Hand-over note: six-axis electric motion platform

I visited a vehicle-component test lab. They tilt and shake seats, tanks and battery packs, and need an electric platform that moves in all six axes. Other labs ask for the same, so plan on 20 a year. It is a mid-priced machine: cost matters, but not before reliability.

**What it must do**
- Carry 1,000 kg, with its centre of gravity up to 300 mm above the mounting face.
- From its home position, one axis at a time: surge and sway 250 mm each way, heave 150 mm each way, roll and pitch 10° each way, yaw 15° each way.
- Roll and pitch at 50°/s. Accelerate the full payload upward at 0.5 g.
- Hold any pose under load for hours, and keep holding it when power fails.
- If an axis overruns its limit at full speed and full load, no metal may strike metal.

**What it must fit**
- Their fixtures bolt down with 24 M16 screws, evenly spaced on a 1,450 mm circle, and locate on three 12 mm dowels on a 1,350 mm circle.
- Parts and leads hang through the middle: at least 1 m clear opening.
- At home, the mounting face is no higher than 1.35 m and the machine stands within 2.8 m square.
- The hall's crane limits the machine to 1.1 t without payload.

**Where it stands**
- Indoors, on a concrete floor that is not quite level, with some dust. Supply is 400 V three-phase.
- The control cabinet is a separate job and stands outside the fence. All leads must meet it at one place on the base.
- A gate switch keeps people out while the platform is raised.
- The lab's own fitters do the servicing, with ordinary tools.

Processes and suppliers are open.

**Design reasoning**

**What the poses ask of the machine**

A stack of three slides and three gimbals would be easy to control. But its heave axis must lift every stage above it, and its column fills the middle, where the lab wants a 1 m opening. Six equal legs between a base and an open ring share the load and leave the middle free.

The lower joints stand 995 mm out, in pairs 510 mm apart. The upper joints stand 855 mm out, in pairs 276 mm apart, turned 60° from the lower ones. At home a leg is 1,084 mm long and leans 34°. The brief's poses then need leg travel from -121 mm (10° of roll) to +155 mm (250 mm of surge). I give 400 mm between buffers, from -162 to +238 mm, with limit switches 28 mm before each end.

At rest, payload and ring put 1,315 kg × 9.81 / (6 × 0.826) = 2.6 kN on a leg. In the worst tilted pose I estimate 5.8 kN.

**Motor beside the screw**

A motor in line with the screw saves the belt. But it is 405 mm long and the belt case only 78 mm, so each leg grows by 327 mm and the mounting face rises to about 1.56 m. The limit is 1.35 m. So the motor lies beside the barrel, 128 mm from the screw, and a toothed belt turns the drive back.

Roll at 50°/s moves a leg at up to 622 mm/s. A screw lead of 25 mm at 1,500 rpm gives 625 mm/s; a 20 mm lead would give 500. The screw is 32 mm thick and runs inside a 50/38 mm rod. A 40 mm screw would leave at most 5 mm of wall, with clearance and threads still to come off it.

**Torque, leg by leg**

Belt and screw together are taken at 86% efficiency, so 1 N m gives 2π × 0.86 / 0.025 = 216 N.

- Holding the worst pose: 5.8 kN / 216 = 27 N m. The motor is rated at 35 N m, or 7.6 kN.
- Lifting at 0.5 g from level: about 18 N m for the load and 8 N m for rotor, pulleys and screw. The peak is 56 N m, or 12.1 kN. In the worst pose the sum is about 48 N m.
- Power off: the motor's 40 N m brake holds 40 × 2π / 0.025 = 10 kN.

The belt is set to 1,200 N between the shafts. Above 1,200 × 0.0357 = 43 N m its slack side has no tension left, so the setting must rise to at least 56 / 0.0357 = 1,570 N. Shafts and bearings must be worked out for that, and tooth jump at peak torque must be tested.

**When a leg overruns**

Polyurethane tubes, 70/56 mm, sit at both ends of the barrel. The lower is 84 mm long: 1,385 mm² × 70 MPa / 84 = 1.15 kN/mm. It takes an estimated 430 J in 27 mm at 31 kN, and has room for 31 mm. The upper is 48 mm long and takes 310 J in 17.5 of its 19.5 mm, at 35 kN.

Much of that force closes inside the cylinder, through carrier, collar, barrel, housing, belt case and screw. I still check rod and pivots for all of it. The rod's weakest section is the relief behind its lower thread: 35 kN / 510 mm² = 69 MPa, where C45 yields at 305 MPa or more.

**Twelve equal pivots**

A ball joint would be smaller, but would have to swing 30 to 40° under load. Each leg end therefore gets a universal joint. A cross turns on two taper roller bearings in a yoke, and a 16 mm pin carries the fork on two needle bearings.

The cross is a 25 mm shaft through a block. The pin's hole leaves only 4.5 mm of shaft on each side, and the block backs it there. Where the shaft leaves the block, 17.5 kN × 42.5 mm / 1,534 mm³ = 485 MPa in the full overrun, which quenched and tempered 42CrMo4 carries: it yields at about 750 MPa. Pin and bearings have yet to be worked out for the same 17.5 kN.

All twelve yokes are one ductile-iron casting. At 240 a year a single sand pattern pays, and only foot, cheeks, bearing seats and the holes for screws and dowels are machined.

**A ring light enough for the crane**

A solid steel ring as stiff in bending as my box section, even without its payload flange, would be 59 mm thick and weigh about 580 kg. That takes the machine past 1.2 t. A closed box of 5 mm sheet, 84 mm deep, weighs 315 kg with its six yokes.

It is welded from laser-cut and rolled S235 and stress-relieved. Then the three pads that the upper yokes bolt to and the payload flange are faced on a portal mill. Pads and flange carry 3 mm of stock, because welding pulls them out of plane. The flange has the lab's M16 and dowel pattern, and the opening is 1,200 mm.

**Base and floor**

One welded base frame would be over 2 m across and hard to bed on an uneven floor. Three 15 mm floor plates, joined by flat tie bars, are easier to bed. Each has one levelling screw at its outer edge and six M12 anchor studs; any gap left under a plate must be packed.

**Made at twenty a year**

Beyond the yoke's pattern and simple jigs, no tooling pays. Forks and transfer cases are milled, and round parts are turned. The seats that align screw and barrel are ground in one holding of the bearing housing, and a spigot at each end of the barrel centres it. Rods are ground and hard chromed.

Motors with brake and encoder, ball screws, belts, pulleys, bearings, seals, switches and plugs are bought.

**Leads that follow the legs**

Each leg has one 18 mm loom for motor, brake, encoder and switches. It hangs in a free loop to the tie bar, at least 140 mm longer than its clips ever stand apart. From there it runs along the base, and the four longer ones are clipped again on the way. All six end at one panel with six M40 sockets, beside the earth bolt.

**Building and servicing**

1. Build the pivots on the bench and screw six to the upturned ring.
2. Build each leg from the screw outward: nut, carrier, rod, collar and rod fork, then barrel, housing, case, motor, belt, lower fork and cover.
3. Join, level and anchor the base, then fit its six pivots.
4. Pin each leg at its foot and lean it on a trestle.
5. Set the ring on stands, run out one rod at a time, and pin it.

The belt cover slides out with the leg in place, so belt tension can be set there. The platform must first be let down onto its lower buffers, because the brake holds a leg only through its belt. The ball nut is greased through a plug in the barrel with the platform at home. For that, and for changing a belt, props must carry ring and payload, 1,315 kg: at home each leg hangs on its belt, and with a lower fork off, five legs cannot hold the ring. How to set them with nobody under the ring must be worked out.

**Check against the brief**

- Payload 1,000 kg: met in motor torque by calculation; the 5.8 kN pose load is to be tested.
- Travel: met. Between switches, surge reaches 305 mm, sway 320, heave -168 and +245, roll 11° on its shorter side, pitch 12° and yaw 19.5°.
- 50°/s: met at 625 against 622 mm/s, with almost no margin, about an axis level with the upper joints. About one in the mounting face it is missed: a leg then needs up to 662 mm/s. The lab must say which axis it means; for the higher one the motor must turn faster.
- 0.5 g: met by calculation from level; tilted poses and the belt at peak are to be tested.
- Holding for hours: 27 of 35 N m; motor temperature to be tested.
- Holding without power: met while the belt is whole. With a broken belt it is missed, until each screw has its own brake.
- Overrun: the buffers keep metal apart by estimate; they, the ball screw and the bearings are to be tested at 31 and 35 kN. A powered stop from the switch takes up to 27 of the 28 mm.
- Mounting face 1,188 mm high, footprint 2,480 × 2,150 mm, opening 1,200 mm: met. If the screw brakes lengthen the legs, the face may rise by 162 mm at most.
- Mass about 950 kg without the screw brakes: met by estimate, with 150 kg left for them.
- Fixture pattern and single connection point: met.
- Supply: met, with 400 V three-phase servo motors.
- Floor: the anchor studs leave 27 mm for packing; the lab has yet to say how far its floor is out.
- Service with ordinary tools: met for setting the belt. Missed for greasing a ball nut and for changing a belt, until there are props and a safe way to set them. Changing a belt also means taking off the lower fork.
- Cost: not costed; to be done before release.

The main weak spot is a broken belt, because the brake holds through it. A leg falling its whole stroke brings 2.6 kN × 0.4 m = 1.0 kJ, and the buffer takes 550 J. So belts are renewed every two years, and the gate rule is essential. Neither stops the fall, so each ball screw needs its own spring-applied brake, which closes when power fails or the belt breaks. How a broken belt is sensed, the torque to catch a falling leg, and the brake's room, mass and cost must be worked out. The rods have no bellows and rely on their wipers. That these keep the hall's dust out isn't shown; if a trial finds dust inside, bellows must be added. The floor plates are sized for the drive's peak pull, not for a full 35 kN, so plates and anchors must be recalculated for it, and then an overrun at the top must be tested on an anchored base.

I have yet to draw the screw brakes and the props into the model that follows, and I release no machine without both.

design.py (build123d, millimetres) builds the pieces and their assembly, and ends with product, the parts list, where each made piece names the folder of its shop programs. Its other words: bodies: what moves as one, the first standing still; joins: how the copies of a body hold; joints: a tree, each at 0 in the pose drawn; stops: copies that meet at the end of a range; loops: pins that close a linkage; couples: gears, screws, belts and cables; cables: drawn only; order: each copy with the way it comes from, and how far; show: about six seconds of the product at work; stands: false if it is held, hung or bolted down; mounted: what a wall, door or bench holds; carries: the load of its use; yearly: how many are made in a year; spec: the ratings, loads, sizes and flows of such a product; drives: what moves each axis; tools: tool points with their payload; unit: two parts of one bought reducer or screw; tolerances: datums, sizes and fits that matter, by piece. Part 1 of 3:

FILE: design.py
"""Six-axis electric motion platform: six fold-back ball screw cylinders between twelve universal joints."""

import functools
import math

from build123d import *


# ---- Joint centres
LOWER_R, LOWER_SPREAD = 995, 255
UPPER_R, UPPER_SPREAD, UPPER_Z = 855, 138, 1000
YOKE_TURN = 30  # a lower yoke's axis against its floor plate's length

# ---- Base
PLATE_L, PLATE_W, PLATE_T, PLATE_R = 880, 330, 15, 1013
ANCHOR_HOLE, ANCHOR_H = 14, 55
ANCHORS = [(x, y) for x in (-417, 417) for y in (-1135, -1017, -900)]
LEVEL_SPOT, LEVEL_L = (0, -1160), 60  # the levelling screw; its tip stands on the floor
TIE_L, TIE_W, TIE_T, TIE_R = 1276, 70, 8, 745
TIE_SCREWS = (-622, -588, 588, 622)
TIE_HOLES = (-350, 0, 350)
TIE_CLIP_Y = 26  # a clip holds a loom on each side of a bar's middle
LOOP_CLIP, FAR_CLIP, OWN_CLIP = (-60, 120), (280, 30), (-520, -45)  # where looms cross a bar: place along it and angle
TIE_CLIPS = [(0, s * TIE_CLIP_Y) for s in (1, -1)] + [(s * x, 0) for s in (1, -1) for x, _ in (LOOP_CLIP, FAR_CLIP, OWN_CLIP)]
END_CLIP, EDGE_CLIP, INNER_CLIP = (428, -935), (200, -1130), (235, -868)  # on each half of a plate
PANEL_Y, PANEL_W, PANEL_H, PANEL_FOOT, PANEL_T, PANEL_BEND = -1105, 196, 166, 45, 3, 3
PANEL_SCREWS = [(-60, 28), (60, 28)]
SOCKET_D, SOCKET_PITCH, SOCKET_Z = 40, 66, 65  # a socket spanner passes between the nuts
EARTH_SPOT, EARTH_WASHER = (125, -1150), (16, 8.4, 1.6)  # tapped in the plate, beside the panel
SOCKETS = [(x * SOCKET_PITCH, SOCKET_Z + row * SOCKET_PITCH) for row in (0, 1) for x in (-1, 0, 1)]

# ---- Universal joint: the yoke's axis is x, the fork pin's is y
YOKE_H, YOKE_L, YOKE_W, YOKE_T, YOKE_SEAT = 90, 254, 160, 14, 12
CHEEK_IN, CHEEK_OUT, CHEEK_R, CHEEK_FOOT, CHEEK_STEP = 84, 108, 42, 56, -34
RIB_Y, RIB_T, RIB_H, RIB_R = 40, 12, 12, 26
CAST_STOCK, CAST_DRAFT, CAST_FILLET = 2.5, 2, 3
YOKE_SCREWS = [(x, y) for x in (-114, -38, 38, 114) for y in (-68, 68)]
YOKE_DOWELS = [(0, -68), (0, 68)]
DOWEL_D, SPOT_D = 8, 19
DOWEL_PRESS, DOWEL_SLIP, DOWEL_SLOT = DOWEL_D - 0.03, DOWEL_D + 0.03, 0.6  # the second dowel stands in a slot
PIVOT_BORE, PIVOT_D, PIVOT_W, PIVOT_X = 20, 42, 15, 88  # taper roller bearing 32004
CAP_D, CAP_T, CAP_RECESS, CAP_RECESS_H, CAP_PCD, CAP_TAP = 62, 7, 36, 3, 52, 12  # the recess is the room that a 32004 asks for its cage
PIVOT_SEAT, JOURNAL_D = PIVOT_D - 0.045, PIVOT_BORE + 0.025  # R7 and n6; the cap draws the cup in
SHIM = (PIVOT_D - 0.1, CAP_RECESS, 0.5)  # it bears on the cup alone, and is picked to preload the pair
CAP_SPIGOT = CHEEK_OUT - PIVOT_X - PIVOT_W - SHIM[2]
DUST_D, DUST_T, DUST_SPIGOT = 58, 6, 3.5
SEAL_D, SEAL_W = 35, 7  # DIN 3760; its lip looks outward, so that old grease can leave
SHAFT_D = 25  # ground js5, a push fit in the block's H7 bore, so that the block backs it at its cross holes; it goes in with MoS2 paste
BLOCK_L, BLOCK_D, BLOCK_END_D, BLOCK_WAIST = 108, 70, 50, 44
PIN_D, PIN_L, PIN_TAP = 16, 63, 15  # either end takes an M8 puller
PIN_SEAT = PIN_D + 0.03  # the pin is h5 and slides in by hand; its set screw takes up the play
PIN_TRUE = 0.03  # position of the pin's hole to the common axis, in block and in shaft, so that the pin passes both
PIN_NECK, PIN_NECK_W = 15, 8  # the set screw bears here, below the raceways
PIN_LOCK_TURN, PIN_LOCK_L, PIN_LOCK_WAY = 45, 25, 7  # it leans out of the fork's gap, where a straight driver reaches it
PIN_CAP_D, PIN_CAP_T, PIN_CAP_PCD, PIN_CAP_TAP = 44, 5, 32, 8.5
NEEDLE_D, NEEDLE_W = 22, 12  # full-complement needle bearing HN1612
NEEDLE_SEAT = NEEDLE_D - 0.035  # the cup takes its size from its seat
WASHER_D, WASHER_T = 38, 4  # on the ends of the pulleys' shafts
FORK_W, FORK_GAP, FORK_CORNER = 64, 38, 10
FORK_LEAD, FORK_LEAD_L = 1.5, 6  # lead-in at the ears' ends
THRUST_WASHER, THRUST_SINK = (30, PIN_D + 0.2, 1.5), 1  # bonded in a recess of the block; it closes the needles' inner side
THRUST_RECESS = THRUST_WASHER[0] + 0.25
FORK_PLAY = 0.4  # along the pin; the washers' two bond lines take 0.1 of it
BLOCK_W = FORK_GAP - 2 * (THRUST_WASHER[2] - THRUST_SINK) - FORK_PLAY

# ---- Cylinder: z runs along the leg from the lower pivot, x toward the motor
FOOT_EAR_W, FOOT_EAR_END, FOOT_EAR_R, FOOT_THROAT = 72, 38, 22, 60
FOOT_Z, FOOT_L, FOOT_T = 80, 92, 24
COVER_T, COVER_PLAY = 6, 0.5  # the cover slides out between fork and case, to set the belt with the leg in place
CASE_Z = FOOT_Z + FOOT_T
COVER_Z = CASE_Z - COVER_T
CASE_X0, CASE_X1, CASE_W, CASE_H, CASE_R = -52, 203, 140, 78, 3
POCKET_X0, POCKET_X1, POCKET_W, POCKET_H, POCKET_R = -43, 187, 108, 66, 10
CASE_TOP = CASE_Z + CASE_H
WALL_Y = 62
FOOT_SCREWS = [(x, y) for x in (-30, 30) for y in (-WALL_Y, WALL_Y)]
FOOT_DOWELS = [(0, -WALL_Y), (0, WALL_Y)]
COVER_SCREWS = [(x, y) for x in (60, 193) for y in (-WALL_Y, WALL_Y)]
EYE_Y, EYE_Z = 45, 60
EYE_D, EYE_BORE, EYE_COLLAR = 36, 20, 6  # DIN 580 M8; the leg hangs level from both eyes and a strap through the rod fork
MOTOR_X, BELT_SLIDE = 128, 4  # centre distance of a 480-8M belt on 28 teeth; the slots' travel
MOTOR_W, MOTOR_R, MOTOR_CORNER, MOTOR_L, MOTOR_FLANGE = 140, 45, 78, 405, 12
MOTOR_PILOT, MOTOR_PILOT_H, MOTOR_PCD, MOTOR_SHAFT, MOTOR_WINDOW = 110, 3.5, 130, 32, 84  # IEC 60072 face FT130
MOTOR_ROOM, MOTOR_LID = 120, 130
BOX_W, BOX_Y, BOX_Z, BOX_L = 82, 127, 308, 88
BOX_LID, BOX_SCREW_IN = 10, 9
NAMEPLATE, NAMEPLATE_Z = (30, 40), 365
CORNER_SCREW_Z = 30  # they hold the casing on its end shield
LIFT_Z, LIFT_FOOT, LIFT_TIP, LIFT_H, LIFT_T, LIFT_EYE = 172, 40, 14, 22, 6, 10  # the motor's lifting lug
LEAD_X, LEAD_Y, LEAD_SOCKET = (10, -24), 92, 12  # the motor's sockets: power, encoder
POWER_PLUG, ENCODER_PLUG = (23, 26, 42), (17, 21, 36)  # thread, diameter and length
JUNCTION_Z, JUNCTION_W, JUNCTION_T, JUNCTION_L, JUNCTION_SCREW = 205, 36, 24, 60, 9
CLIP_Z, CLIP_REACH, CLIP_BAND, CLIP_TAB = 33, 20, 1.2, 2
PULLEY_TEETH, BELT_PITCH, BELT_W, BELT_BACK, TOOTH_R, TOOTH_H = 28, 8, 50, 2.6, 2.6, 3.4  # HTD 8M
PULLEY_R = PULLEY_TEETH * BELT_PITCH / math.tau - 0.69
PULLEY_Z, PULLEY_L, PULLEY_FLANGE, PULLEY_RECESS = 108, 56, 77, 14
LOCKNUT_H, LOCKNUT_FACE = 12, 36
HUB_BORE, HUB_SINK = 26, 3  # the screw pulley's hub bears on the locknut's face (480 mm2), and is bored clear of the thread
RIM_T, RIM_GAP = 2, 0.2  # the pulleys' flanges; the motor's lower one is screwed on after the belt
DRAW_L, DRAW_W, DRAW_T, DRAW_R, DRAW_WINDOW, DRAW_HOLE = 112, 106, 5, 9, 46, 8.4  # the plate under the motor's screws
LUG_X, LUG_W, LUG_H, LUG_BEND, LUG_RELIEF = 53, 60, 46, 10, 6  # its lug, by which the jack screw draws the motor
JACK_Z = PULLEY_Z + PULLEY_L / 2  # in the belt's plane; it sets 1200 N between the shafts, at which a span rings at 180 Hz
JACK_DROP = CASE_Z + POCKET_H - JACK_Z
KEY_Z, KEY_L = 127, 32
KEYS = {22: (6, 6, 3.5), 32: (10, 8, 5)}  # DIN 6885 by shaft: width, height, depth in the shaft
HOUSING_SPOT, HOUSING_SINK = 15, 4  # the heads stand clear of the belt
HOUSING_W, HOUSING_H, HOUSING_SOCKET, HOUSING_SCREW, HOUSING_TAP = 90, 60, 28, 33, 21
THRUST_BORE, THRUST_D, THRUST_W = 25, 62, 15  # screw support bearing 25TAC62, sealed and greased for life
THRUST_LEDGE, THRUST_SEAT = 52, 6  # the lower bearing stands in the case and pilots the housing
THRUST_SHIM, THRUST_NIP = (THRUST_D - 0.1, 50, 1), 0.04  # DIN 988 50x62, picked so that the housing screws clamp the outer rings
THRUST_Z = CASE_TOP - THRUST_SEAT + THRUST_SHIM[2]
THRUST_TOP = THRUST_Z + 2 * THRUST_W
# The buffers stop a loaded leg that overruns its switch at 625 mm/s, in the worst pose, with the payload's centre 300 above the flange. They are polyurethane tubes of 60 Shore D (70 MPa):
# the lower (1.15 kN/mm) takes 430 J in 27 mm at 31 kN, and has room for 31 mm and 550 J; the upper (2 kN/mm) takes 310 J in 17.5 mm at 35 kN, and has room for 19.5 mm and 380 J.
BUFFER_D, BUFFER_BORE, LOWER_BUFFER_L, UPPER_BUFFER_L = 70, 56, 84, 48  # the carrier strikes them; the ball nut dips into the lower one, the carrier's neck into the upper
BUFFER_Z = THRUST_TOP + 5  # in a recess on the housing's ledge
SCREW_D, SCREW_LEAD, SCREW_END, SCREW_DRIVE_D, SCREW_TIP_D = 32, 25, 748, 22, 15  # 50 degrees a second in roll or pitch takes 622 mm/s
TIP_BEARING_D, TIP_BEARING_W, TIP_GUIDE_L, TIP_LIP = 28, 7, 16, 2  # bearing 6902
CIRCLIP_BORE, CIRCLIP_Z = 14.3, SCREW_END + TIP_BEARING_W  # DIN 471 for a shaft of 15
NUT_D, NUT_L, NUT_NOSE = 54, 52, 19
NUT_FLATS, NUT_FLATS_L = 50, 24  # for a spanner
NUT_PORT, NUT_PORT_D, NUT_PORT_SINK, NUT_PORT_TAP, NUT_WAY = 38, 13, 3.5, 6, 3  # the nut's own lubrication port; its nipple lies sunk in the body
BARREL_D, BARREL_BORE, BARREL_L = 88, 76, 535
BARREL_Z = CASE_TOP + HOUSING_H
BARREL_TOP = BARREL_Z + BARREL_L
BARREL_THREAD, NOSE_THREAD, END_THREAD = (85, 2), (48, 1.5), (42, 2)
PILOT_D, PILOT_PLAY, PILOT_L, PILOT_SEAT = 82, 0.03, 10, 9  # H7/g6; a spigot at each end, true to the bore, centres the barrel in housing and collar
BARREL_SHIM = (PILOT_D - 0.2, 77, 1.5)  # peeled in layers of 0.05, each 9 degrees, until the ports face the floor
SKIM_D, SKIM_Z = 87, 40  # the barrel's foot is skimmed true to the bore
RELIEF = 4
BREATHER_Z, BAND_Z, LOCK_Z = (50, 493), 183, 9
GREASE_PLUG, GREASE_PLUG_L = (12, 1.5), 5  # with it out, the grease gun's nozzle reaches the ball nut's nipple
SWITCH_LEAD = 28  # the switches see the carrier so far before the buffers; a powered stop takes up to 27
SWITCH_H, SWITCH_PLUG_D, SWITCH_PLUG_H, SWITCH_BOOT = 14, 10, 19, 11
HOOK_D, HOOK_DEPTH = 8, 6  # the hole for a hook spanner
COLLAR_D, COLLAR_L, COLLAR_SKIRT = 98, 48, 32
COLLAR_Z = BARREL_TOP - COLLAR_SKIRT
BUSH_D, BUSH_L, BUSH_FLANGE, BUSH_NOSE = 56, 28, 62, 9  # its nose centres the upper buffer
BUSH_GREASE, BUSH_GROOVE, COLLAR_GROOVE, GREASE_WAY = 8, 51.5, 60, 3  # the collar's nipple feeds the rod through these ring grooves
WIPER_CAP_T, WIPER_CAP_PCD, WIPER_D, WIPER_W = 12, 78, 60, 7  # the rod fork clears the cap with the lower buffer solid
CARRIER_D, CARRIER_L, CARRIER_SKIRT, CARRIER_NECK = 75, 33, 4, 6  # the skirt centres the nut
CARRIER_FLATS = 70  # for the vise; along them air passes under the wear band
WEAR_D, WEAR_Z, WEAR_W, WEAR_T = 72.8, 4, 20, 1.5
CARRIER_LOCKS, CARRIER_LOCK_L, CARRIER_LOCK_TURN = (14, 28), 10, 270  # on the nut's nose and on the rod, away from the switches
ROD_D, ROD_BORE, ROD_L, ROD_THREAD_L = 50, 38, 517, 22
ROD_GROUND, ROD_CHROME = ROD_D - 0.07, 0.02  # f7 once it is plated
ROD_VENT_D, ROD_VENT_Z = 4, 28  # the rod's hollow breathes into the barrel
ROD_LOCK = 5  # the set screw bites into the fork's neck
FORK_SHIM = (ROD_D - 0.5, END_THREAD[0] + 0.2, 1)  # peeled like the barrel's, until the nut's nipple faces the grease plug
HEAD_EAR_R, HEAD_W, HEAD_THROAT, HEAD_L, HEAD_LAND = 38, 58, 70, 85, 20
HEAD_SPIGOT, HEAD_NECK = 34, 10

# ---- Ring: z from its underside, a lobe toward -y
RING_R, RING_BORE_R, RING_H, RING_T, RING_GAP = 872, 600, 84, 5, 0.1  # the walls are pulled in and tacked over a root gap of up to 1; here nearly closed
LOBE_R, LOBE_HALF, LOBE_BEND = 986, 232, 5
PAD_T, PAD_PROUD = 12, 2  # the pads stand proud of the walls, so that a yoke bears on no seam
PAD_SEAT, PAD_STAYS, STAY_D = 720, [(x, -650) for x in (-150, -50, 50, 150)], 8  # a pad is faced from here outward; the fixture is bolted to tapped holes in its raw margin
FACING = 3  # pads and flange are faced by so much, seams and all, once the ring is welded and stress-relieved: on a portal mill, each side in one clamping
HOOP_R, HOOP_W, HOOP_HALF = 745, 20, 30  # the rib that runs round under the bottom panels
TAB_R, TAB_L, TAB_PLAY = (660, 790, 920), 40, 0.2  # the lobe ribs are welded through slots in the skin and dressed flush
FLANGE_R, FLANGE_T, PAYLOAD_PCD, PAYLOAD_HOLES, PAYLOAD_D = 750, 12, 1450, 24, 16  # 24 x M16 for the payload, tapped through flange and skin
LOCATOR_R, LOCATOR_TURN, LOCATOR_D = 675, 30, 12  # three H7 holes for the payload's dowels
RIB_NOTCH = (26, 12)  # under the payload's holes
PORT_D, PORT_ANGLE = 30, -10
RIB_HOLE = 36  # the cells vent through these to the port
FLANK_R = LOBE_HALF * math.cos(math.radians(30)) + LOBE_R / 2
ARC = math.degrees(math.acos(FLANK_R / RING_R))  # half the angle of a round wall
RING_IN, RING_OUT = RING_BORE_R + RING_T + RING_GAP, RING_R - RING_T - RING_GAP
RING_Z = UPPER_Z + YOKE_H + PAD_PROUD

LOOM_D = 18
CLIP_H = LOOM_D / 2 + 0.3 + CLIP_BAND
CLEARANCE = {4: 4.5, 5: 5.5, 6: 6.6, 8: 9, 10: 11}
PITCH = {4: 0.7, 5: 0.8, 6: 1, 8: 1.25, 10: 1.5, 12: 1.75, 16: 2}
HEADS = {4: (7, 3), 5: (8.5, 4), 6: (10, 5), 8: (13, 6), 10: (16, 8)}  # ISO 4762: head and key
UP = (Align.CENTER, Align.CENTER, Align.MIN)
DOWN = (Align.CENTER, Align.CENTER, Align.MAX)


def polar(r, angle):
    return r * math.cos(math.radians(angle)), r * math.sin(math.radians(angle))


def turned_to(point, angle):
    v = Vector(*point).rotate(Axis.Z, angle)
    return v.X, v.Y


def corners(r):
    return [polar(r, a) for a in (45, 135, 225, 315)]


def outline(points, plane=Plane.XY):
    """A closed polygon as a sketch."""
    with BuildSketch(plane) as sketch:
        with BuildLine():
            Polyline(*points, close=True)
        make_face()
    return sketch.sketch


def section(*profiles):
    """The half section of a turned piece from its outside and its bore, each as (diameter, z) with z rising."""
    outside = profiles[0]
    bore = profiles[1] if profiles[1:] else [(0, outside[0][1]), (0, outside[-1][1])]
    return outline([(d / 2, z) for d, z in outside + bore[::-1]], Plane.XZ)


def outer(d, z0, z1, c=0.5):
    return [(d - 2 * c, z0), (d, z0 + c), (d, z1 - c), (d - 2 * c, z1)]


def inner(d, z0, z1, c=0.5):
    return [(d + 2 * c, z0), (d, z0 + c), (d, z1 - c), (d + 2 * c, z1)]


def minor(size):
    """The bore for an inside thread."""
    return round(size[0] - 1.082 * size[1], 2)


def tapped(d, depth):
    """A blind tapped hole, down from z = 0: the thread, then the tap drill's run and point."""
    core, floor = d - PITCH[d], depth + 3 * PITCH[d]
    with BuildPart(mode=Mode.PRIVATE) as hole:
        revolve(section([(0, -floor - 0.3 * core), (core, -floor), (core, -depth), (d, -depth), (d, 0), (0, 0)], []), Axis.Z)
    return hole.part


def radial(z, r, angle=90):
    """On the side of a round piece, looking out."""
    return Rot(0, 0, angle) * Pos(r, 0, z) * Rot(0, 90, 0)


def plain_ring(d, bore, length):
    with BuildPart() as ring:
        Cylinder(d / 2, length, align=UP)
        Hole(bore / 2)
    return ring.part


# ================================================================ Base
def under_yokes(points):
    """A yoke's hole pattern on a floor plate."""
    return [(s * (LOWER_SPREAD + x), y - LOWER_R) for s in (1, -1) for x, y in (turned_to(p, -YOKE_TURN) for p in points)]


PLATE_TIES = [(s * x, y) for s in (1, -1) for x, y in (turned_to((t, -TIE_R), 60) for t in TIE_SCREWS[:2])]
PLATE_PANEL = [(x, PANEL_Y + y) for x, y in PANEL_SCREWS]
PLATE_CLIPS = [(s * x, y) for s in (1, -1) for x, y in (END_CLIP, EDGE_CLIP, INNER_CLIP)]


def make_floor_plate():
    with BuildPart() as plate:
        with BuildSketch():
            with Locations((0, -PLATE_R)):
                RectangleRounded(PLATE_L, PLATE_W, 3)
        extrude(amount=PLATE_T)
        for spots, d in ((ANCHORS, ANCHOR_HOLE), (under_yokes(YOKE_SCREWS), 10), (under_yokes(YOKE_DOWELS), DOWEL_PRESS), (PLATE_TIES + [LEVEL_SPOT], 10), (PLATE_PANEL + [EARTH_SPOT], 8), (PLATE_CLIPS, 6)):
            with Locations(*spots):
                Hole(d / 2)
    return plate.part


def make_tie_bar():
    with BuildPart() as bar:
        Box(TIE_L, TIE_W, TIE_T, align=UP)
        with Locations(*[(x, 0) for x in TIE_SCREWS]):
            Hole(CLEARANCE[10] / 2)
        with Locations(*[(x, 0) for x in TIE_HOLES]):
            Hole(ANCHOR_HOLE / 2)
        with Locations(*TIE_CLIPS):
            Hole(3)
    return bar.part


def make_connector_panel():
    with BuildPart() as panel:
        with BuildSketch(Plane.YZ) as side:
            Polygon((0, 0), (PANEL_FOOT, 0), (PANEL_FOOT, PANEL_T), (PANEL_T, PANEL_T), (PANEL_T, PANEL_H), (0, PANEL_H), align=None)
            fillet(side.vertices().sort_by_distance((0, 0))[0], PANEL_BEND + PANEL_T)
            fillet(side.vertices().sort_by_distance((PANEL_T, PANEL_T))[0], PANEL_BEND)
        extrude(amount=PANEL_W / 2, both=True)
        with Locations(*PANEL_SCREWS):
            Hole(CLEARANCE[8] / 2)
        with Locations(Plane.XZ), Locations(*SOCKETS):
            Hole(SOCKET_D / 2 + 0.25)
    return panel.part


# ================================================================ Universal joint
def ear(r, half, z, plane):
    """A round end about the origin that runs out straight to a width of 2 x half at z."""
    way = math.copysign(1, z)
    x, y = polar(r, math.degrees(math.atan2(abs(z), half) - math.acos(r / math.hypot(half, z))))
    with BuildSketch(plane) as sketch:
        with BuildLine():
            Polyline((-x, way * y), (-half, z), (half, z), (x, way * y))
            ThreePointArc((x, way * y), (0, -way * r), (-x, way * y))
        make_face()
    return sketch.sketch


@functools.cache
def yoke_casting():
    """The yoke as cast: stock under the foot and on both faces of each cheek."""
    top, lean = YOKE_T - YOKE_H, math.tan(math.radians(CAST_DRAFT))
    rise = CHEEK_R + 1 - top
    x0, x1 = CHEEK_IN - 1.5, CHEEK_OUT + 1.5
    with BuildPart() as cheek:
        extrude(ear(CHEEK_R, CHEEK_FOOT, top, Plane.YZ), amount=YOKE_L / 2, dir=(1, 0, 0))
        extrude(outline([(x0 - rise * lean / 2, top), (x1 + rise * lean / 2, top), (x1, top + rise), (x0, top + rise)], Plane.XZ), amount=YOKE_W, both=True, mode=Mode.INTERSECT)
    with BuildPart() as rib:
        with BuildSketch(Plane.XZ):
            with BuildLine():
                Polyline((x0, CHEEK_STEP - 3), (x1, CHEEK_STEP - 3), (YOKE_L / 2 - 5, top), (0, top), (0, top + RIB_H), (x0 - RIB_R, top + RIB_H))
                RadiusArc((x0 - RIB_R, top + RIB_H), (x0, CHEEK_STEP - 3), -RIB_R - 6)
            make_face()
            mirror(about=Plane.YZ)
        extrude(amount=YOKE_W, both=True)
        extrude(outline([(RIB_Y - RIB_T / 2, top), (RIB_Y + RIB_T / 2, top), (RIB_Y + RIB_T / 2 - rise * lean, top + rise), (RIB_Y - RIB_T / 2 + rise * lean, top + rise)], Plane.YZ), amount=YOKE_L, both=True, mode=Mode.INTERSECT)
    with BuildPart() as casting:
        with BuildSketch(Plane.XY.offset(-YOKE_H)) as foot:
            RectangleRounded(YOKE_L, YOKE_W, 12)
        extrude(amount=YOKE_T, taper=CAST_DRAFT)
        extrude(foot.sketch, amount=-CAST_STOCK, taper=CAST_DRAFT)
        add([cheek.part, mirror(cheek.part, Plane.YZ, mode=Mode.PRIVATE), rib.part, mirror(rib.part, Plane.XZ, mode=Mode.PRIVATE)])
        roots = [e for e in casting.edges().filter_by_position(Axis.Z, top - 0.01, top + 0.01) if abs(e.center().X) < YOKE_L / 2 - 4 and abs(e.center().Y) < YOKE_W / 2 - 10]
        nooks = [e for e in casting.edges() if abs(e.tangent_at(0.5).Z) > 0.99 and abs(abs(e.center().Y) - RIB_Y) < RIB_T / 2 and top < e.center().Z < CHEEK_STEP]  # where the ribs meet the cheeks
        fillet(roots + nooks, CAST_FILLET)
    return casting.part


def dowel_seats(hole, slot):
    with BuildSketch() as seats:
        with Locations(hole):
            Circle(DOWEL_SLIP / 2)
        with Locations(slot):
            SlotCenterToCenter(DOWEL_SLOT, DOWEL_SLIP, rotation=90)
    return seats.sketch


CHEEK_FACES = [Rot(0, 90 * s, 0) for s in (1, -1)]  # z looks out along the yoke's axis
CAP_SCREWS = [polar(CAP_PCD / 2, a) for a in (0, 90, 180, 270)]


def make_yoke():
    with BuildPart() as yoke:
        add(yoke_casting())
        split(bisect_by=Plane.XY.offset(-YOKE_H))
        with Locations(*[(s * x, 0, CHEEK_STEP) for s in (1, -1) for x in (CHEEK_IN - 5, CHEEK_OUT + 5)]):
            Box(10, YOKE_W, YOKE_H, align=UP, mode=Mode.SUBTRACT)
        with Locations(CHEEK_FACES[0]):
            Hole(PIVOT_SEAT / 2)
        for face in CHEEK_FACES:
            with Locations(face):
                add(revolve(section([(PIVOT_SEAT, CHEEK_OUT - 1), (PIVOT_SEAT + 2, CHEEK_OUT)]), Axis.Z, mode=Mode.PRIVATE), mode=Mode.SUBTRACT)
                with Locations(*[(x, y, CHEEK_OUT) for x, y in CAP_SCREWS]):
                    add(tapped(5, CAP_TAP), mode=Mode.SUBTRACT)
        with Locations(*[(x, y, YOKE_SEAT - YOKE_H) for x, y in YOKE_SCREWS]):
            Cylinder(SPOT_D / 2, YOKE_H, align=UP, mode=Mode.SUBTRACT)
            Hole(CLEARANCE[10] / 2)
        extrude(dowel_seats(*YOKE_DOWELS), amount=YOKE_H, dir=(0, 0, -1), mode=Mode.SUBTRACT)
    return yoke.part


CAP_OUTSIDE = [(PIVOT_SEAT - 1.06, -CAP_SPIGOT), (PIVOT_SEAT - 0.06, 0.5 - CAP_SPIGOT), (PIVOT_SEAT - 0.06, 0), (CAP_D, 0), (CAP_D, CAP_T - 1), (CAP_D - 2, CAP_T)]


def make_bearing_cap():
    with BuildPart() as cap:
        revolve(section(CAP_OUTSIDE), Axis.Z)
        with Locations((0, 0, -CAP_SPIGOT)):
            Cylinder(CAP_RECESS / 2, CAP_RECESS_H, align=UP, mode=Mode.SUBTRACT)
        with Locations(*CAP_SCREWS):
            Hole(CLEARANCE[5] / 2)
        Hole(3)  # for the grease nipple
    return cap.part


DUST_OUTSIDE = [(DUST_D - 2, -DUST_T), (DUST_D, 1 - DUST_T), (DUST_D, 0), (PIVOT_SEAT + 0.08, 0), (PIVOT_SEAT + 0.08, DUST_SPIGOT - 0.5), (PIVOT_SEAT - 0.92, DUST_SPIGOT)]
DUST_BORE = [(SEAL_D + 1, -DUST_T), (SEAL_D, 0.5 - DUST_T), (SEAL_D, SEAL_W - DUST_T), (SHAFT_D + 2, SEAL_W - DUST_T), (SHAFT_D + 2, DUST_SPIGOT)]


def make_dust_ring():
    with BuildPart() as ring:
        revolve(section(DUST_OUTSIDE, DUST_BORE), Axis.Z)
    return ring.part


def both_ends(half):
    return [(d, -z) for d, z in half[::-1]] + half


SHAFT_OUTSIDE = both_ends([(SHAFT_D, PIVOT_X - 0.5), (SHAFT_D - 1, PIVOT_X), (JOURNAL_D, PIVOT_X), (JOURNAL_D, PIVOT_X + PIVOT_W - 1), (JOURNAL_D - 2, PIVOT_X + PIVOT_W)])
BLOCK_OUTSIDE = both_ends([(BLOCK_D, BLOCK_WAIST / 2), (BLOCK_END_D, BLOCK_L / 2)])
BLOCK_BORE = inner(SHAFT_D, -BLOCK_L / 2, BLOCK_L / 2, 1)
PIN_LOCK_TOP = PIN_NECK / 2 + PIN_LOCK_L
PIN_LOCK = Rot(0, PIN_LOCK_TURN, 0) * Pos(0, 0, PIN_LOCK_TOP)


def make_cross_shaft():
    with BuildPart() as shaft:
        revolve(section(SHAFT_OUTSIDE), Axis.Z)
        with Locations(Plane.XZ):
            Hole(PIN_SEAT / 2)
        with Locations(PIN_LOCK):
            Cylinder(PIN_LOCK_WAY / 2, PIN_LOCK_TOP, align=DOWN, mode=Mode.SUBTRACT)
    return shaft.part


def make_cross_block():
    with BuildPart() as block:
        revolve(section(BLOCK_OUTSIDE, BLOCK_BORE), Axis.Z)
        Box(BLOCK_D + 2, BLOCK_W, BLOCK_L + 2, mode=Mode.INTERSECT)
        with Locations(Plane.XZ):
            Hole(PIN_SEAT / 2)
        with Locations(*[radial(0, BLOCK_W / 2, a) for a in (90, 270)]):
            Cylinder(THRUST_RECESS / 2, THRUST_SINK, align=DOWN, mode=Mode.SUBTRACT)
        chamfer([e for e in block.edges().filter_by(GeomType.CIRCLE) if abs(e.radius - PIN_SEAT / 2) < 0.01], 0.5)
        with Locations(PIN_LOCK):
            Cylinder(3, PIN_LOCK_TOP, align=DOWN, mode=Mode.SUBTRACT)
            Cylinder(PIN_LOCK_WAY / 2, PIN_LOCK_TOP, align=UP, mode=Mode.SUBTRACT)
    return block.part


PIN_HALF = [(PIN_NECK, PIN_NECK_W / 2), (PIN_D, PIN_NECK_W / 2), (PIN_D, PIN_L / 2 - 0.8), (PIN_D - 1.6, PIN_L / 2)]
PIN_OUTSIDE = both_ends(PIN_HALF)


def make_fork_pin():
    with BuildPart() as pin:
        revolve(section(PIN_OUTSIDE), Axis.Z)
        with Locations(Pos(0, 0, PIN_L / 2), Rot(180, 0, 0) * Pos(0, 0, PIN_L / 2)):
            add(tapped(8, PIN_TAP), mode=Mode.SUBTRACT)
    return pin.part


PIN_CAP_OUTSIDE, PIN_CAP_SCREWS = outer(PIN_CAP_D, 0, PIN_CAP_T), [polar(PIN_CAP_PCD / 2, a) for a in (0, 120, 240)]
SUNK_HEAD = 8.96  # ISO 10642 M4


def make_pin_cap():
    with BuildPart() as cap:
        revolve(section(PIN_CAP_OUTSIDE), Axis.Z)
        Hole(3)
        with Locations(*[(x, y, PIN_CAP_T) for x, y in PIN_CAP_SCREWS]):
            CounterSinkHole(CLEARANCE[4] / 2, SUNK_HEAD / 2, counter_sink_angle=90)
    return cap.part


WASHER_OUTSIDE = outer(WASHER_D, 0, WASHER_T)


def make_end_washer():
    with BuildPart() as washer:
        revolve(section(WASHER_OUTSIDE), Axis.Z)
        Hole(CLEARANCE[8] / 2)
    return washer.part


def fork_slot(throat, end):
    with BuildSketch(Plane.YZ) as slot:
        with Locations((0, throat - 75)):
            RectangleRounded(FORK_GAP, 150, FORK_CORNER)
        Polygon((-FORK_GAP / 2 - FORK_LEAD, -end), (FORK_GAP / 2 + FORK_LEAD, -end), (FORK_GAP / 2, FORK_LEAD_L - end), (-FORK_GAP / 2, FORK_LEAD_L - end), align=None)
    return slot.sketch


def ear_holes():
    """Both needle seats, and the tapped holes of both pin caps."""
    with BuildPart(mode=Mode.PRIVATE) as holes:
        revolve(section(inner(NEEDLE_SEAT, -FORK_W / 2, FORK_W / 2)), Axis.Z)
        with Locations(*[Rot(turn, 0, 0) * Pos(x, y, FORK_W / 2) for turn in (0, 180) for x, y in PIN_CAP_SCREWS]):
            add(tapped(4, PIN_CAP_TAP))
    return holes.part.rotate(Axis.X, 90)


def make_lower_fork():
    with BuildPart() as fork:
        with BuildSketch(Plane.XZ) as side:
            with Locations((0, -FOOT_EAR_END)):
                Rectangle(FOOT_EAR_W, FOOT_EAR_END + FOOT_Z, align=UP[1:])
            fillet(side.vertices().group_by(Axis.Y)[0], FOOT_EAR_R)
        extrude(amount=FORK_W / 2, both=True)
        with Locations((0, 0, FOOT_Z)):
            Box(FOOT_L, CASE_W, FOOT_T, align=UP)
        extrude(fork_slot(FOOT_THROAT, FOOT_EAR_END), amount=FOOT_L, both=True, mode=Mode.SUBTRACT)
        add(ear_holes(), mode=Mode.SUBTRACT)
        with Locations(*FOOT_SCREWS):
            Hole(CLEARANCE[8] / 2)
        with BuildSketch(Plane.XY.offset(FOOT_Z)):  # room for the yoke's cheek at full swing
            with Locations((FOOT_EAR_W / 2 + FOOT_L / 2, 0)):
                RectangleRounded(FOOT_L, POCKET_W, FORK_CORNER)
        extrude(amount=FOOT_T, mode=Mode.SUBTRACT)
        extrude(dowel_seats(*FOOT_DOWELS), amount=CASE_Z, dir=(0, 0, 1), mode=Mode.SUBTRACT)
        with Locations((0, 0, CASE_Z)):  # the cover slides in this channel
            Box(FOOT_L, POCKET_W, COVER_T + COVER_PLAY, align=DOWN, mode=Mode.SUBTRACT)
    return fork.part


def male_thread(thread, z0, z1, relief=RELIEF):
    """A thread with its relief at the shoulder z0 and its chamfer at z1."""
    (d, pitch), way = thread, math.copysign(1, z1 - z0)
    root = d - 1.5 * pitch
    return [(root, z0), (root, z0 + way * relief), (d, z0 + way * relief), (d, z1 - way * 0.75 * pitch), (root, z1)][::int(way)]


HEAD_FLANK = [(HEAD_EAR_R, 0), (HEAD_EAR_R, HEAD_LAND), (HEAD_W / 2, HEAD_L)]  # the vise holds on the lands
HEAD_OUTSIDE = male_thread(END_THREAD, HEAD_L, HEAD_L + HEAD_SPIGOT, HEAD_NECK)


def make_rod_fork():
    with BuildPart() as fork:
        with BuildSketch(Plane.XZ):
            with BuildLine():
                Polyline(*[(-x, z) for x, z in HEAD_FLANK], *HEAD_FLANK[::-1])
                ThreePointArc((HEAD_EAR_R, 0), (0, -HEAD_EAR_R), (-HEAD_EAR_R, 0))
            make_face()
        extrude(amount=FORK_W / 2, both=True)
        extrude(fork_slot(HEAD_THROAT, HEAD_EAR_R), amount=HEAD_W, both=True, mode=Mode.SUBTRACT)
        add(ear_holes(), mode=Mode.SUBTRACT)
        revolve(section(HEAD_OUTSIDE), Axis.Z)
    return fork.part


# ================================================================ Transfer case
MOTOR_SCREWS = [(MOTOR_X + x, y) for x, y in corners(MOTOR_PCD / 2)]
HOUSING_SCREWS = [(x, y) for x in (-HOUSING_SCREW, HOUSING_SCREW) for y in (-HOUSING_SCREW, HOUSING_SCREW)]
EYES = [Pos(CASE_X1, y, EYE_Z) * Rot(0, 90, 0) for y in (-EYE_Y, EYE_Y)]
FOOT_TAP, COVER_TAP, EYE_TAP, DOWEL_DEPTH = 19, 13, 13, 12


def case_outline():
    with BuildSketch() as sketch:
        with Locations(((CASE_X0 + CASE_X1) / 2, 0)):
            RectangleRounded(CASE_X1 - CASE_X0, CASE_W, CASE_R)
    return sketch.sketch


def make_transfer_case():
    with BuildPart() as case:
        extrude(case_outline(), amount=CASE_H)
        with BuildSketch():
            with Locations(((POCKET_X0 + POCKET_X1) / 2, 0)):
                RectangleRounded(POCKET_X1 - POCKET_X0, POCKET_W, POCKET_R)
        extrude(amount=POCKET_H, mode=Mode.SUBTRACT)
        revolve(section([(THRUST_LEDGE, POCKET_H), (THRUST_LEDGE, CASE_H - THRUST_SEAT), (THRUST_D, CASE_H - THRUST_SEAT), (THRUST_D, CASE_H - 0.5), (THRUST_D + 1, CASE_H)]), Axis.Z, mode=Mode.SUBTRACT)
        with BuildSketch(Plane.XY.offset(CASE_H)):
            with Locations((MOTOR_X, 0)):
                SlotCenterToCenter(BELT_SLIDE, MOTOR_PILOT + 0.2)
        extrude(amount=-MOTOR_PILOT_H - 0.5, mode=Mode.SUBTRACT)
        with BuildSketch(Plane.XY.offset(CASE_H)):
            with Locations((MOTOR_X, 0)):
                Circle(MOTOR_WINDOW / 2)
            with Locations(*MOTOR_SCREWS):
                SlotCenterToCenter(BELT_SLIDE, CLEARANCE[8])
            with Locations(*HOUSING_SCREWS):
                Circle(CLEARANCE[8] / 2)
        extrude(amount=POCKET_H - CASE_H, mode=Mode.SUBTRACT)
        with Locations(*[(x, y, POCKET_H) for x, y in HOUSING_SCREWS]):
            Cylinder(HOUSING_SPOT / 2, HOUSING_SINK, align=UP, mode=Mode.SUBTRACT)
        for spots, d, depth in ((FOOT_SCREWS, 8, FOOT_TAP), (COVER_SCREWS, 6, COVER_TAP)):
            with Locations(*[Pos(x, y) * Rot(180, 0, 0) for x, y in spots]):
                add(tapped(d, depth), mode=Mode.SUBTRACT)
        with Locations(*FOOT_DOWELS):
            Cylinder(DOWEL_PRESS / 2, DOWEL_DEPTH + 2, align=UP, mode=Mode.SUBTRACT)
        with Locations(*EYES):
            Cylinder(4, CASE_X1 - POCKET_X1 + POCKET_R, align=DOWN, mode=Mode.SUBTRACT)
        with Locations(radial(JACK_Z - CASE_Z, CASE_X1, 0)):
            Cylinder(CLEARANCE[8] / 2, CASE_X1 - POCKET_X1, align=DOWN, mode=Mode.SUBTRACT)
    return case.part


def make_case_cover():
    with BuildPart() as cover:
        extrude(case_outline(), amount=COVER_T)
        with Locations(*[(FOOT_L / 2 + COVER_PLAY, s * (POCKET_W / 2 - COVER_PLAY + 10)) for s in (1, -1)]):  # clear of the fork's two pads
            Box(2 * FOOT_L, 20, COVER_T, align=(Align.MAX, Align.CENTER, Align.MIN), mode=Mode.SUBTRACT)
        with Locations(*COVER_SCREWS):
            Hole(CLEARANCE[6] / 2)
    return cover.part


LUG_ROOT = LUG_X - DRAW_T - LUG_BEND  # where the bend begins


def draw_plate_base():
    with BuildSketch() as base:
        RectangleRounded(DRAW_L, DRAW_W, DRAW_R)
        with Locations((LUG_ROOT - 2, 0)):
            Rectangle(DRAW_L, LUG_W + 2 * LUG_RELIEF, align=(Align.MIN, Align.CENTER), mode=Mode.SUBTRACT)
        Rectangle(LUG_ROOT, LUG_W, align=(Align.MIN, Align.CENTER))
    return base.sketch


def make_draw_plate():
    inside = LUG_X - DRAW_T
    with BuildPart() as plate:
        extrude(draw_plate_base(), amount=DRAW_T)
        with BuildSketch(Plane.XZ) as lug:
            Polygon((0, 0), (LUG_X, 0), (LUG_X, LUG_H), (inside, LUG_H), (inside, DRAW_T), (0, DRAW_T), align=None)
            fillet(lug.vertices().sort_by_distance((LUG_X, 0))[0], LUG_BEND + DRAW_T)
            fillet(lug.vertices().sort_by_distance((inside, DRAW_T))[0], LUG_BEND)
        extrude(amount=LUG_W / 2, both=True)
        Hole(DRAW_WINDOW / 2)
        with Locations(*corners(MOTOR_PCD / 2)):
            Hole(DRAW_HOLE / 2)
        with Locations(radial(JACK_DROP, LUG_X, 0)):
            Hole(4)
    return plate.part


RIM_Z = WASHER_T - PULLEY_RECESS - RIM_GAP
BELT_FLANGE_OUTSIDE = outer(PULLEY_FLANGE, RIM_Z - RIM_T, RIM_Z) + [(WASHER_D, RIM_Z), *WASHER_OUTSIDE[2:]]


def make_belt_flange():
    with BuildPart() as flange:
        revolve(section(BELT_FLANGE_OUTSIDE), Axis.Z)
        Hole(CLEARANCE[8] / 2)
        Cylinder(HOUSING_SPOT / 2, PULLEY_RECESS, align=DOWN, mode=Mode.SUBTRACT)
    return flange.part


# ================================================================ Cylinder
LEDGE_Z, FLOOR_Z, SOCKET_FLOOR = THRUST_TOP - CASE_TOP - THRUST_NIP, BUFFER_Z - CASE_TOP, HOUSING_H - HOUSING_SOCKET
HOUSING_SEAT = [(THRUST_D + 2, 0), (THRUST_D, 1), (THRUST_D, LEDGE_Z), (THRUST_LEDGE, LEDGE_Z), (THRUST_LEDGE, FLOOR_Z)]
HOUSING_ROOM = [(BUFFER_D + 0.2, FLOOR_Z), (BUFFER_D + 0.2, SOCKET_FLOOR)]
HOUSING_THREAD_Z, PILOT_MOUTH = SOCKET_FLOOR + PILOT_SEAT, minor(BARREL_THREAD)  # the seat's lead-in starts from the thread's core
HOUSING_PILOT = [(PILOT_D, SOCKET_FLOOR), (PILOT_D, HOUSING_THREAD_Z - 1), (PILOT_MOUTH, HOUSING_THREAD_Z)]
HOUSING_BORE = HOUSING_SEAT + HOUSING_ROOM + HOUSING_PILOT + [(BARREL_THREAD[0], HOUSING_THREAD_Z), (BARREL_THREAD[0], HOUSING_H - 0.5), (BARREL_THREAD[0] + 1, HOUSING_H)]


def make_bearing_housing():
    with BuildPart() as housing:
        with BuildSketch():
            RectangleRounded(HOUSING_W, HOUSING_W, 2)
        extrude(amount=HOUSING_H)
        revolve(section(HOUSING_BORE), Axis.Z, mode=Mode.SUBTRACT)
        with Locations(*[Pos(x, y) * Rot(180, 0, 0) for x, y in HOUSING_SCREWS]):
            add(tapped(8, HOUSING_TAP), mode=Mode.SUBTRACT)
        with Locations(radial(HOUSING_H - LOCK_Z, HOUSING_W / 2, 180)):
            Cylinder(2, 20, mode=Mode.SUBTRACT)
    return housing.part


BARREL_NECK, BARREL_FOOT = BARREL_L - COLLAR_SKIRT - 1, BARREL_SHIM[2] - HOUSING_SOCKET
SPIGOT_D = PILOT_D - PILOT_PLAY
BARREL_ENDS = (outer(SPIGOT_D, BARREL_FOOT, BARREL_L)[:2] + [(SPIGOT_D, BARREL_FOOT + PILOT_L)] + male_thread(BARREL_THREAD, BARREL_SHIM[2], BARREL_FOOT + PILOT_L)[1:],
               male_thread(BARREL_THREAD, BARREL_NECK, BARREL_L - PILOT_L)[:-1] + [(SPIGOT_D, BARREL_L - PILOT_L)] + outer(SPIGOT_D, BARREL_FOOT, BARREL_L)[2:])
BARREL_OUTSIDE = BARREL_ENDS[0] + [(SKIM_D, BARREL_SHIM[2]), (SKIM_D, SKIM_Z), (BARREL_D, SKIM_Z), (BARREL_D, BARREL_NECK)] + BARREL_ENDS[1]
BARREL_INSIDE = inner(BARREL_BORE, BARREL_FOOT, BARREL_L, 1)


def make_barrel():
    with BuildPart() as barrel:
        revolve(section(BARREL_OUTSIDE, BARREL_INSIDE), Axis.Z)
        for z, angle, (d, _) in BARREL_PORTS:
            with Locations(radial(z, BARREL_D / 2, angle)):
                Cylinder(d / 2, 20, mode=Mode.SUBTRACT)
    return barrel.part


COLLAR_OUTSIDE = outer(COLLAR_D, 0, COLLAR_L, 1)
COLLAR_THREAD_L = COLLAR_SKIRT - PILOT_SEAT
COLLAR_PILOT = [(PILOT_MOUTH, COLLAR_THREAD_L), (PILOT_D, COLLAR_THREAD_L + 1), (PILOT_D, COLLAR_SKIRT)]
COLLAR_INSIDE = [(BARREL_THREAD[0] + 1, 0), (BARREL_THREAD[0], 0.5), (BARREL_THREAD[0], COLLAR_THREAD_L), *COLLAR_PILOT, (BUSH_D, COLLAR_SKIRT), (BUSH_D, COLLAR_L - 0.5), (BUSH_D + 1, COLLAR_L)]
COLLAR_SCREWS, COLLAR_TAP, WIPER_CAP_SPOT, WIPER_CAP_SINK = corners(WIPER_CAP_PCD / 2), 10.5, 10, 5
COLLAR_HOOK_TURN = 180  # a hook spanner here tightens collar and barrel together, to 70 N m
COLLAR_GREASE = COLLAR_SKIRT + BUSH_GREASE
GREASE_TURNS = (45, 135, 225, 315)


def make_collar():
    with BuildPart() as collar:
        revolve(section(COLLAR_OUTSIDE, COLLAR_INSIDE), Axis.Z)
        with Locations(*[(x, y, COLLAR_L) for x, y in COLLAR_SCREWS]):
            add(tapped(5, COLLAR_TAP), mode=Mode.SUBTRACT)
        with Locations(radial(COLLAR_GREASE, COLLAR_D / 2, COLLAR_HOOK_TURN)):
            Hole(HOOK_D / 2, HOOK_DEPTH)
        with Locations(radial(LOCK_Z, COLLAR_D / 2)):
            Cylinder(2.5, 20, mode=Mode.SUBTRACT)
        with Locations((0, 0, COLLAR_GREASE)):
            Cylinder(COLLAR_GROOVE / 2, RELIEF, mode=Mode.SUBTRACT)
        with Locations(radial(COLLAR_GREASE, COLLAR_D / 2)):
            Hole(3, COLLAR_D / 2)
    return collar.part


BUSH_PROUD = COLLAR_SKIRT + BUSH_L - BUSH_NOSE - COLLAR_L
WIPER_CAP_OUTSIDE = outer(COLLAR_D, 0, WIPER_CAP_T, 1)
WIPER_CAP_INSIDE = [(BUSH_FLANGE + 1.1, 0), (BUSH_FLANGE + 0.1, 0.5), (BUSH_FLANGE + 0.1, BUSH_PROUD + 0.1), (ROD_D + 2, BUSH_PROUD + 0.1), (ROD_D + 2, WIPER_CAP_T - WIPER_W), (WIPER_D, WIPER_CAP_T - WIPER_W),
                    (WIPER_D, WIPER_CAP_T - 0.5), (WIPER_D + 1, WIPER_CAP_T)]


def make_wiper_cap():
    with BuildPart() as cap:
        revolve(section(WIPER_CAP_OUTSIDE, WIPER_CAP_INSIDE), Axis.Z)
        with Locations(*[(x, y, WIPER_CAP_T) for x, y in COLLAR_SCREWS]):
            CounterBoreHole(CLEARANCE[5] / 2, WIPER_CAP_SPOT / 2, WIPER_CAP_SINK)
    return cap.part


BUSH_OUTSIDE = [(BUSH_D - 1.2, 0), (BUSH_D - 0.2, 0.5), (BUSH_D - 0.2, BUSH_NOSE), (BUSH_D + 0.05, BUSH_NOSE + 0.5), (BUSH_D + 0.05, BUSH_L - BUSH_PROUD), (BUSH_FLANGE, BUSH_L - BUSH_PROUD),
                (BUSH_FLANGE, BUSH_L - 0.5), (BUSH_FLANGE - 1, BUSH_L)]
BUSH_INSIDE = inner(ROD_D + 0.06, 0, BUSH_L)  # the bore closes to H8 when pressed in


def make_rod_bush():
    with BuildPart() as bush:
        revolve(section(BUSH_OUTSIDE, BUSH_INSIDE), Axis.Z)
        with Locations((0, 0, BUSH_NOSE + BUSH_GREASE)):
            Cylinder(BUSH_GROOVE / 2, RELIEF, mode=Mode.SUBTRACT)
        with Locations(*[radial(BUSH_NOSE + BUSH_GREASE, BUSH_D / 2, a) for a in GREASE_TURNS]):
            Cylinder(GREASE_WAY / 2, 10, mode=Mode.SUBTRACT)
    return bush.part


ROD_SOCKET = HEAD_SPIGOT + RELIEF
ROD_OUTSIDE = male_thread(NOSE_THREAD, ROD_THREAD_L, 0) + outer(ROD_GROUND, ROD_THREAD_L, ROD_L)
ROD_INSIDE = [(ROD_BORE + 2, 0), (ROD_BORE, 1), (ROD_BORE, ROD_L - ROD_SOCKET), (END_THREAD[0], ROD_L - ROD_SOCKET), (END_THREAD[0], ROD_L - 0.5), (END_THREAD[0] + 1, ROD_L)]


def make_rod():
    with BuildPart() as rod:
        revolve(section(ROD_OUTSIDE, ROD_INSIDE), Axis.Z)
        for z, d in ((ROD_VENT_Z, ROD_VENT_D), (ROD_L - ROD_LOCK, 5)):
            with Locations(radial(z, ROD_D / 2)):
                Cylinder(d / 2, 16, mode=Mode.SUBTRACT)
    return rod.part


CARRIER_TOP = CARRIER_L + CARRIER_NECK
CARRIER_OUTSIDE = outer(CARRIER_D, 0, CARRIER_L) + [(NUT_D, CARRIER_L), (NUT_D, CARRIER_TOP - 1), (NUT_D - 2, CARRIER_TOP)]
CARRIER_INSIDE = inner(NUT_D + PILOT_PLAY, 0, CARRIER_SKIRT)[:2] + [(NUT_D + PILOT_PLAY, CARRIER_SKIRT), (NOSE_THREAD[0], CARRIER_SKIRT)] + inner(NOSE_THREAD[0], 0, CARRIER_TOP)[2:]

def make_nut_carrier():
    with BuildPart() as carrier:
        revolve(section(CARRIER_OUTSIDE, CARRIER_INSIDE), Axis.Z)
        with Locations((0, 0, WEAR_Z)):
            add(plain_ring(CARRIER_D + 2, WEAR_D, WEAR_W), mode=Mode.SUBTRACT)
        Box(CARRIER_FLATS, CARRIER_D + 2, CARRIER_TOP, align=UP, mode=Mode.INTERSECT)
        with Locations(*[radial(z, CARRIER_D / 2, CARRIER_LOCK_TURN) for z in CARRIER_LOCKS]):
            Hole(2.5, CARRIER_D / 2)
    return carrier.part


TIP_OUTSIDE = outer(ROD_BORE - 0.4, 0, TIP_GUIDE_L, 1)
TIP_INSIDE = [(TIP_BEARING_D - 3, 0), (TIP_BEARING_D - 3, TIP_LIP), (TIP_BEARING_D - 0.06, TIP_LIP), (TIP_BEARING_D - 0.06, TIP_GUIDE_L - 0.5), (TIP_BEARING_D + 0.94, TIP_GUIDE_L)]
GUIDE_GROOVE, GUIDE_GROOVE_Z, GUIDE_GROOVE_W = 29.4, TIP_LIP + TIP_BEARING_W, 1.3  # DIN 472 for a bore of 28
TIP_VENTS, TIP_VENT_D = [polar(ROD_BORE / 2, a) for a in (0, 120, 240)], 4


def make_tip_guide():
    with BuildPart() as guide:
        revolve(section(TIP_OUTSIDE, TIP_INSIDE), Axis.Z)
        with Locations((0, 0, GUIDE_GROOVE_Z)):
            Cylinder(GUIDE_GROOVE / 2, GUIDE_GROOVE_W, align=UP, mode=Mode.SUBTRACT)
        with Locations(*TIP_VENTS):
            Hole(TIP_VENT_D / 2)
    return guide.part


def make_lower_buffer():
    return plain_ring(BUFFER_D, BUFFER_BORE, LOWER_BUFFER_L)


def make_upper_buffer():
    return plain_ring(BUFFER_D, BUFFER_BORE, UPPER_BUFFER_L)


# ================================================================ Ring
def wedge(half, inset=0):
    """The sector of 2 x half degrees about -y, its sides drawn in by inset."""
    tip = -inset / math.sin(math.radians(half))
    x, y = polar(3 * RING_R, half - 90)
    return outline([(0, tip), (-x, y + tip), (x, y + tip)])


def lobe(inset):
    """A lobe's outline, inset from the outside of its wall."""
    half, y = LOBE_HALF - inset * math.tan(math.radians(30)), inset - LOBE_R
    dx, dy = polar(400, 60)
    with BuildSketch() as sketch:
        add(outline([(-half, y), (half, y), (half + dx, y + dy), (-half - dx, y + dy)]))
        fillet(sketch.vertices().group_by(Axis.Y)[0], LOBE_BEND + RING_T - inset)
    return sketch.sketch


def ring_sector(r0, r1, half, inset=0, lobed=False):
    with BuildSketch() as sketch:
        Circle(r1, mode=Mode.ADD)
        if lobed:
            add(lobe(RING_T + RING_GAP))
        Circle(r0, mode=Mode.SUBTRACT)
        add(wedge(half, inset), mode=Mode.INTERSECT)
    return sketch.sketch


def over_yokes(points):
    """A yoke's hole pattern on a lobe pad."""
    return [(s * UPPER_SPREAD + y, x - UPPER_R) for s in (1, -1) for x, y in points]


PAYLOAD_SPOTS = [polar(PAYLOAD_PCD / 2, -150 + (k + 0.5) * 360 / PAYLOAD_HOLES) for k in range(PAYLOAD_HOLES // 3)]
FLANGE_LOCATOR, SKIN_LOCATOR = polar(LOCATOR_R, LOCATOR_TURN - 90), polar(LOCATOR_R, LOCATOR_TURN - 150)
TAB_SLOTS, TAB_SLOT = [(s * UPPER_SPREAD, -r) for s in (1, -1) for r in TAB_R], (RING_T + TAB_PLAY, TAB_L + TAB_PLAY)
RIB_INSET, RIB_L, RIB_DEPTH, LOBE_RIB_DEPTH = RING_T / 2, RING_OUT - RING_IN, RING_H - RING_T, RING_H - RING_T - PAD_T + PAD_PROUD
LOBE_RIB_IN = math.sqrt(RING_IN**2 - (UPPER_SPREAD - RING_T / 2) ** 2)
LOBE_RIB_L = LOBE_R - RING_T - RING_GAP - LOBE_RIB_IN
FLANK_L = (LOBE_R * math.cos(math.radians(30)) - LOBE_HALF / 2) - RING_R * math.sin(math.radians(ARC))  # from a lobe's corner to the round wall


def make_top_skin():
    with BuildPart() as skin:
        extrude(ring_sector(RING_IN, RING_OUT, 60, lobed=True), amount=RING_T, dir=(0, 0, 1))
        with Locations(*PAYLOAD_SPOTS):
            Hole(PAYLOAD_D / 2)
        with Locations(SKIN_LOCATOR):
            Hole(LOCATOR_D / 2)
        with Locations(*TAB_SLOTS):
            Box(*TAB_SLOT, RING_T, align=UP, mode=Mode.SUBTRACT)
    return skin.part


def make_payload_flange():
    with BuildPart() as flange:
        extrude(ring_sector(RING_BORE_R, FLANGE_R, 60), amount=FLANGE_T, dir=(0, 0, 1))
        with Locations(*PAYLOAD_SPOTS):
            Hole(PAYLOAD_D / 2)
        with Locations(FLANGE_LOCATOR):
            Hole(LOCATOR_D / 2)
    return flange.part


def make_lobe_pad():
    with BuildPart() as pad:
        extrude(Pos(0, 0, -FACING) * ring_sector(RING_IN, RING_OUT, 60 - ARC, RIB_INSET, lobed=True), amount=PAD_T + FACING, dir=(0, 0, 1))
        with Locations((0, -PAD_SEAT)):
            Box(RING_R, RING_R, FACING, align=(Align.CENTER, Align.MAX, Align.MAX), mode=Mode.SUBTRACT)
        for spots, d in ((over_yokes(YOKE_SCREWS), 10), (over_yokes(YOKE_DOWELS), DOWEL_PRESS), (PAD_STAYS, STAY_D)):
            with Locations(*spots):
                Hole(d / 2)
    return pad.part


def make_bottom_panel():
    with BuildPart() as panel:
        extrude(ring_sector(RING_IN, RING_OUT, ARC / 4, RIB_INSET), amount=RING_T, dir=(0, 0, 1))
    return panel.part


def make_hoop_rib():
    with BuildPart() as rib:
        extrude(ring_sector(HOOP_R - HOOP_W / 2, HOOP_R + HOOP_W / 2, HOOP_HALF), amount=RING_T, dir=(0, 0, 1))
    return rib.part


def make_inner_wall():
    with BuildPart() as wall:
        extrude(ring_sector(RING_BORE_R, RING_BORE_R + RING_T, 60), amount=RING_H, dir=(0, 0, 1))
    return wall.part


def make_outer_wall():
    with BuildPart() as wall:
        extrude(ring_sector(RING_R - RING_T, RING_R, ARC), amount=RING_H, dir=(0, 0, 1))
    return wall.part


def make_front_wall():
    with BuildPart() as wall:
        add(make_outer_wall())
        with Locations(radial(RING_H / 2, RING_R, PORT_ANGLE - 90)):
            Hole(PORT_D / 2, 20)
    return wall.part


def make_lobe_wall():
    x, y = polar(FLANK_L, 60)
    nx, ny = polar(2 * RING_T, 150)
    x, y = LOBE_HALF + x, y - LOBE_R
    with BuildPart() as wall:
        with BuildSketch():
            add(lobe(0))
            add(lobe(RING_T), mode=Mode.SUBTRACT)
            add(outline([(x - nx, y - ny), (x + nx, y + ny), (-x - nx, y + ny), (nx - x, y - ny), (nx - x, -2 * LOBE_R), (x - nx, -2 * LOBE_R)]), mode=Mode.INTERSECT)
        extrude(amount=RING_H, dir=(0, 0, 1))
    return wall.part


def web_holes(length, depth):
    return [(length / 4, depth / 2), (3 * length / 4, depth / 2)]


def web(length, depth):
    with BuildPart() as rib:
        Box(length, depth, RING_T, align=Align.MIN)
        with Locations(*web_holes(length, depth)):
            Hole(RIB_HOLE / 2)
    return rib.part


def make_rib():
    with BuildPart() as rib:
        add(web(RIB_L, RIB_DEPTH))
        with Locations((PAYLOAD_PCD / 2 - RING_IN, RIB_DEPTH)):
            Box(*RIB_NOTCH, RING_T, align=(Align.CENTER, Align.MAX, Align.MIN), mode=Mode.SUBTRACT)
    return rib.part


def make_lobe_rib():
    with BuildPart() as rib:
        add(web(LOBE_RIB_L, LOBE_RIB_DEPTH))
        with Locations(*[(r - LOBE_RIB_IN, LOBE_RIB_DEPTH) for r in TAB_R]):
            Box(TAB_L, RING_T, RING_T, align=(Align.CENTER, Align.MIN, Align.MIN))
    return rib.part


# ================================================================ Bought parts
@functools.cache
def cap_screw(d, length):
    head, key = HEADS[d]
    with BuildPart() as screw:
        revolve(section([(d - 1.2, -length), (d, 0.6 - length), (d, 0), (head, 0), (head, 0.9 * d), (head - 0.18 * d, d)]), Axis.Z)
        with BuildSketch(Plane.XY.offset(d)):
            RegularPolygon(key / 2, 6, major_radius=False)
        extrude(amount=-0.55 * d, mode=Mode.SUBTRACT)
    return screw.part


def set_screw(d, length):
    with BuildPart() as screw:
        revolve(section([(d - 1.2, -length), (d, 0.6 - length), (d, 0)]), Axis.Z)
        with BuildSketch():
            RegularPolygon(d / 4, 6, major_radius=False)
        extrude(amount=-0.4 * length, mode=Mode.SUBTRACT)
    return screw.part


def make_sunk_screw():
    with BuildPart() as screw:
        revolve(section([(3, -12), (4, -11.5), (4, 2 - SUNK_HEAD / 2), (SUNK_HEAD, 0)]), Axis.Z)
        with BuildSketch():
            RegularPolygon(1.25, 6, major_radius=False)
        extrude(amount=-1.8, mode=Mode.SUBTRACT)
    return screw.part


def dowel(length):
    with BuildPart() as pin:
        revolve(section(outer(DOWEL_D, 0, length, DOWEL_D / 10)), Axis.Z)
    return pin.part
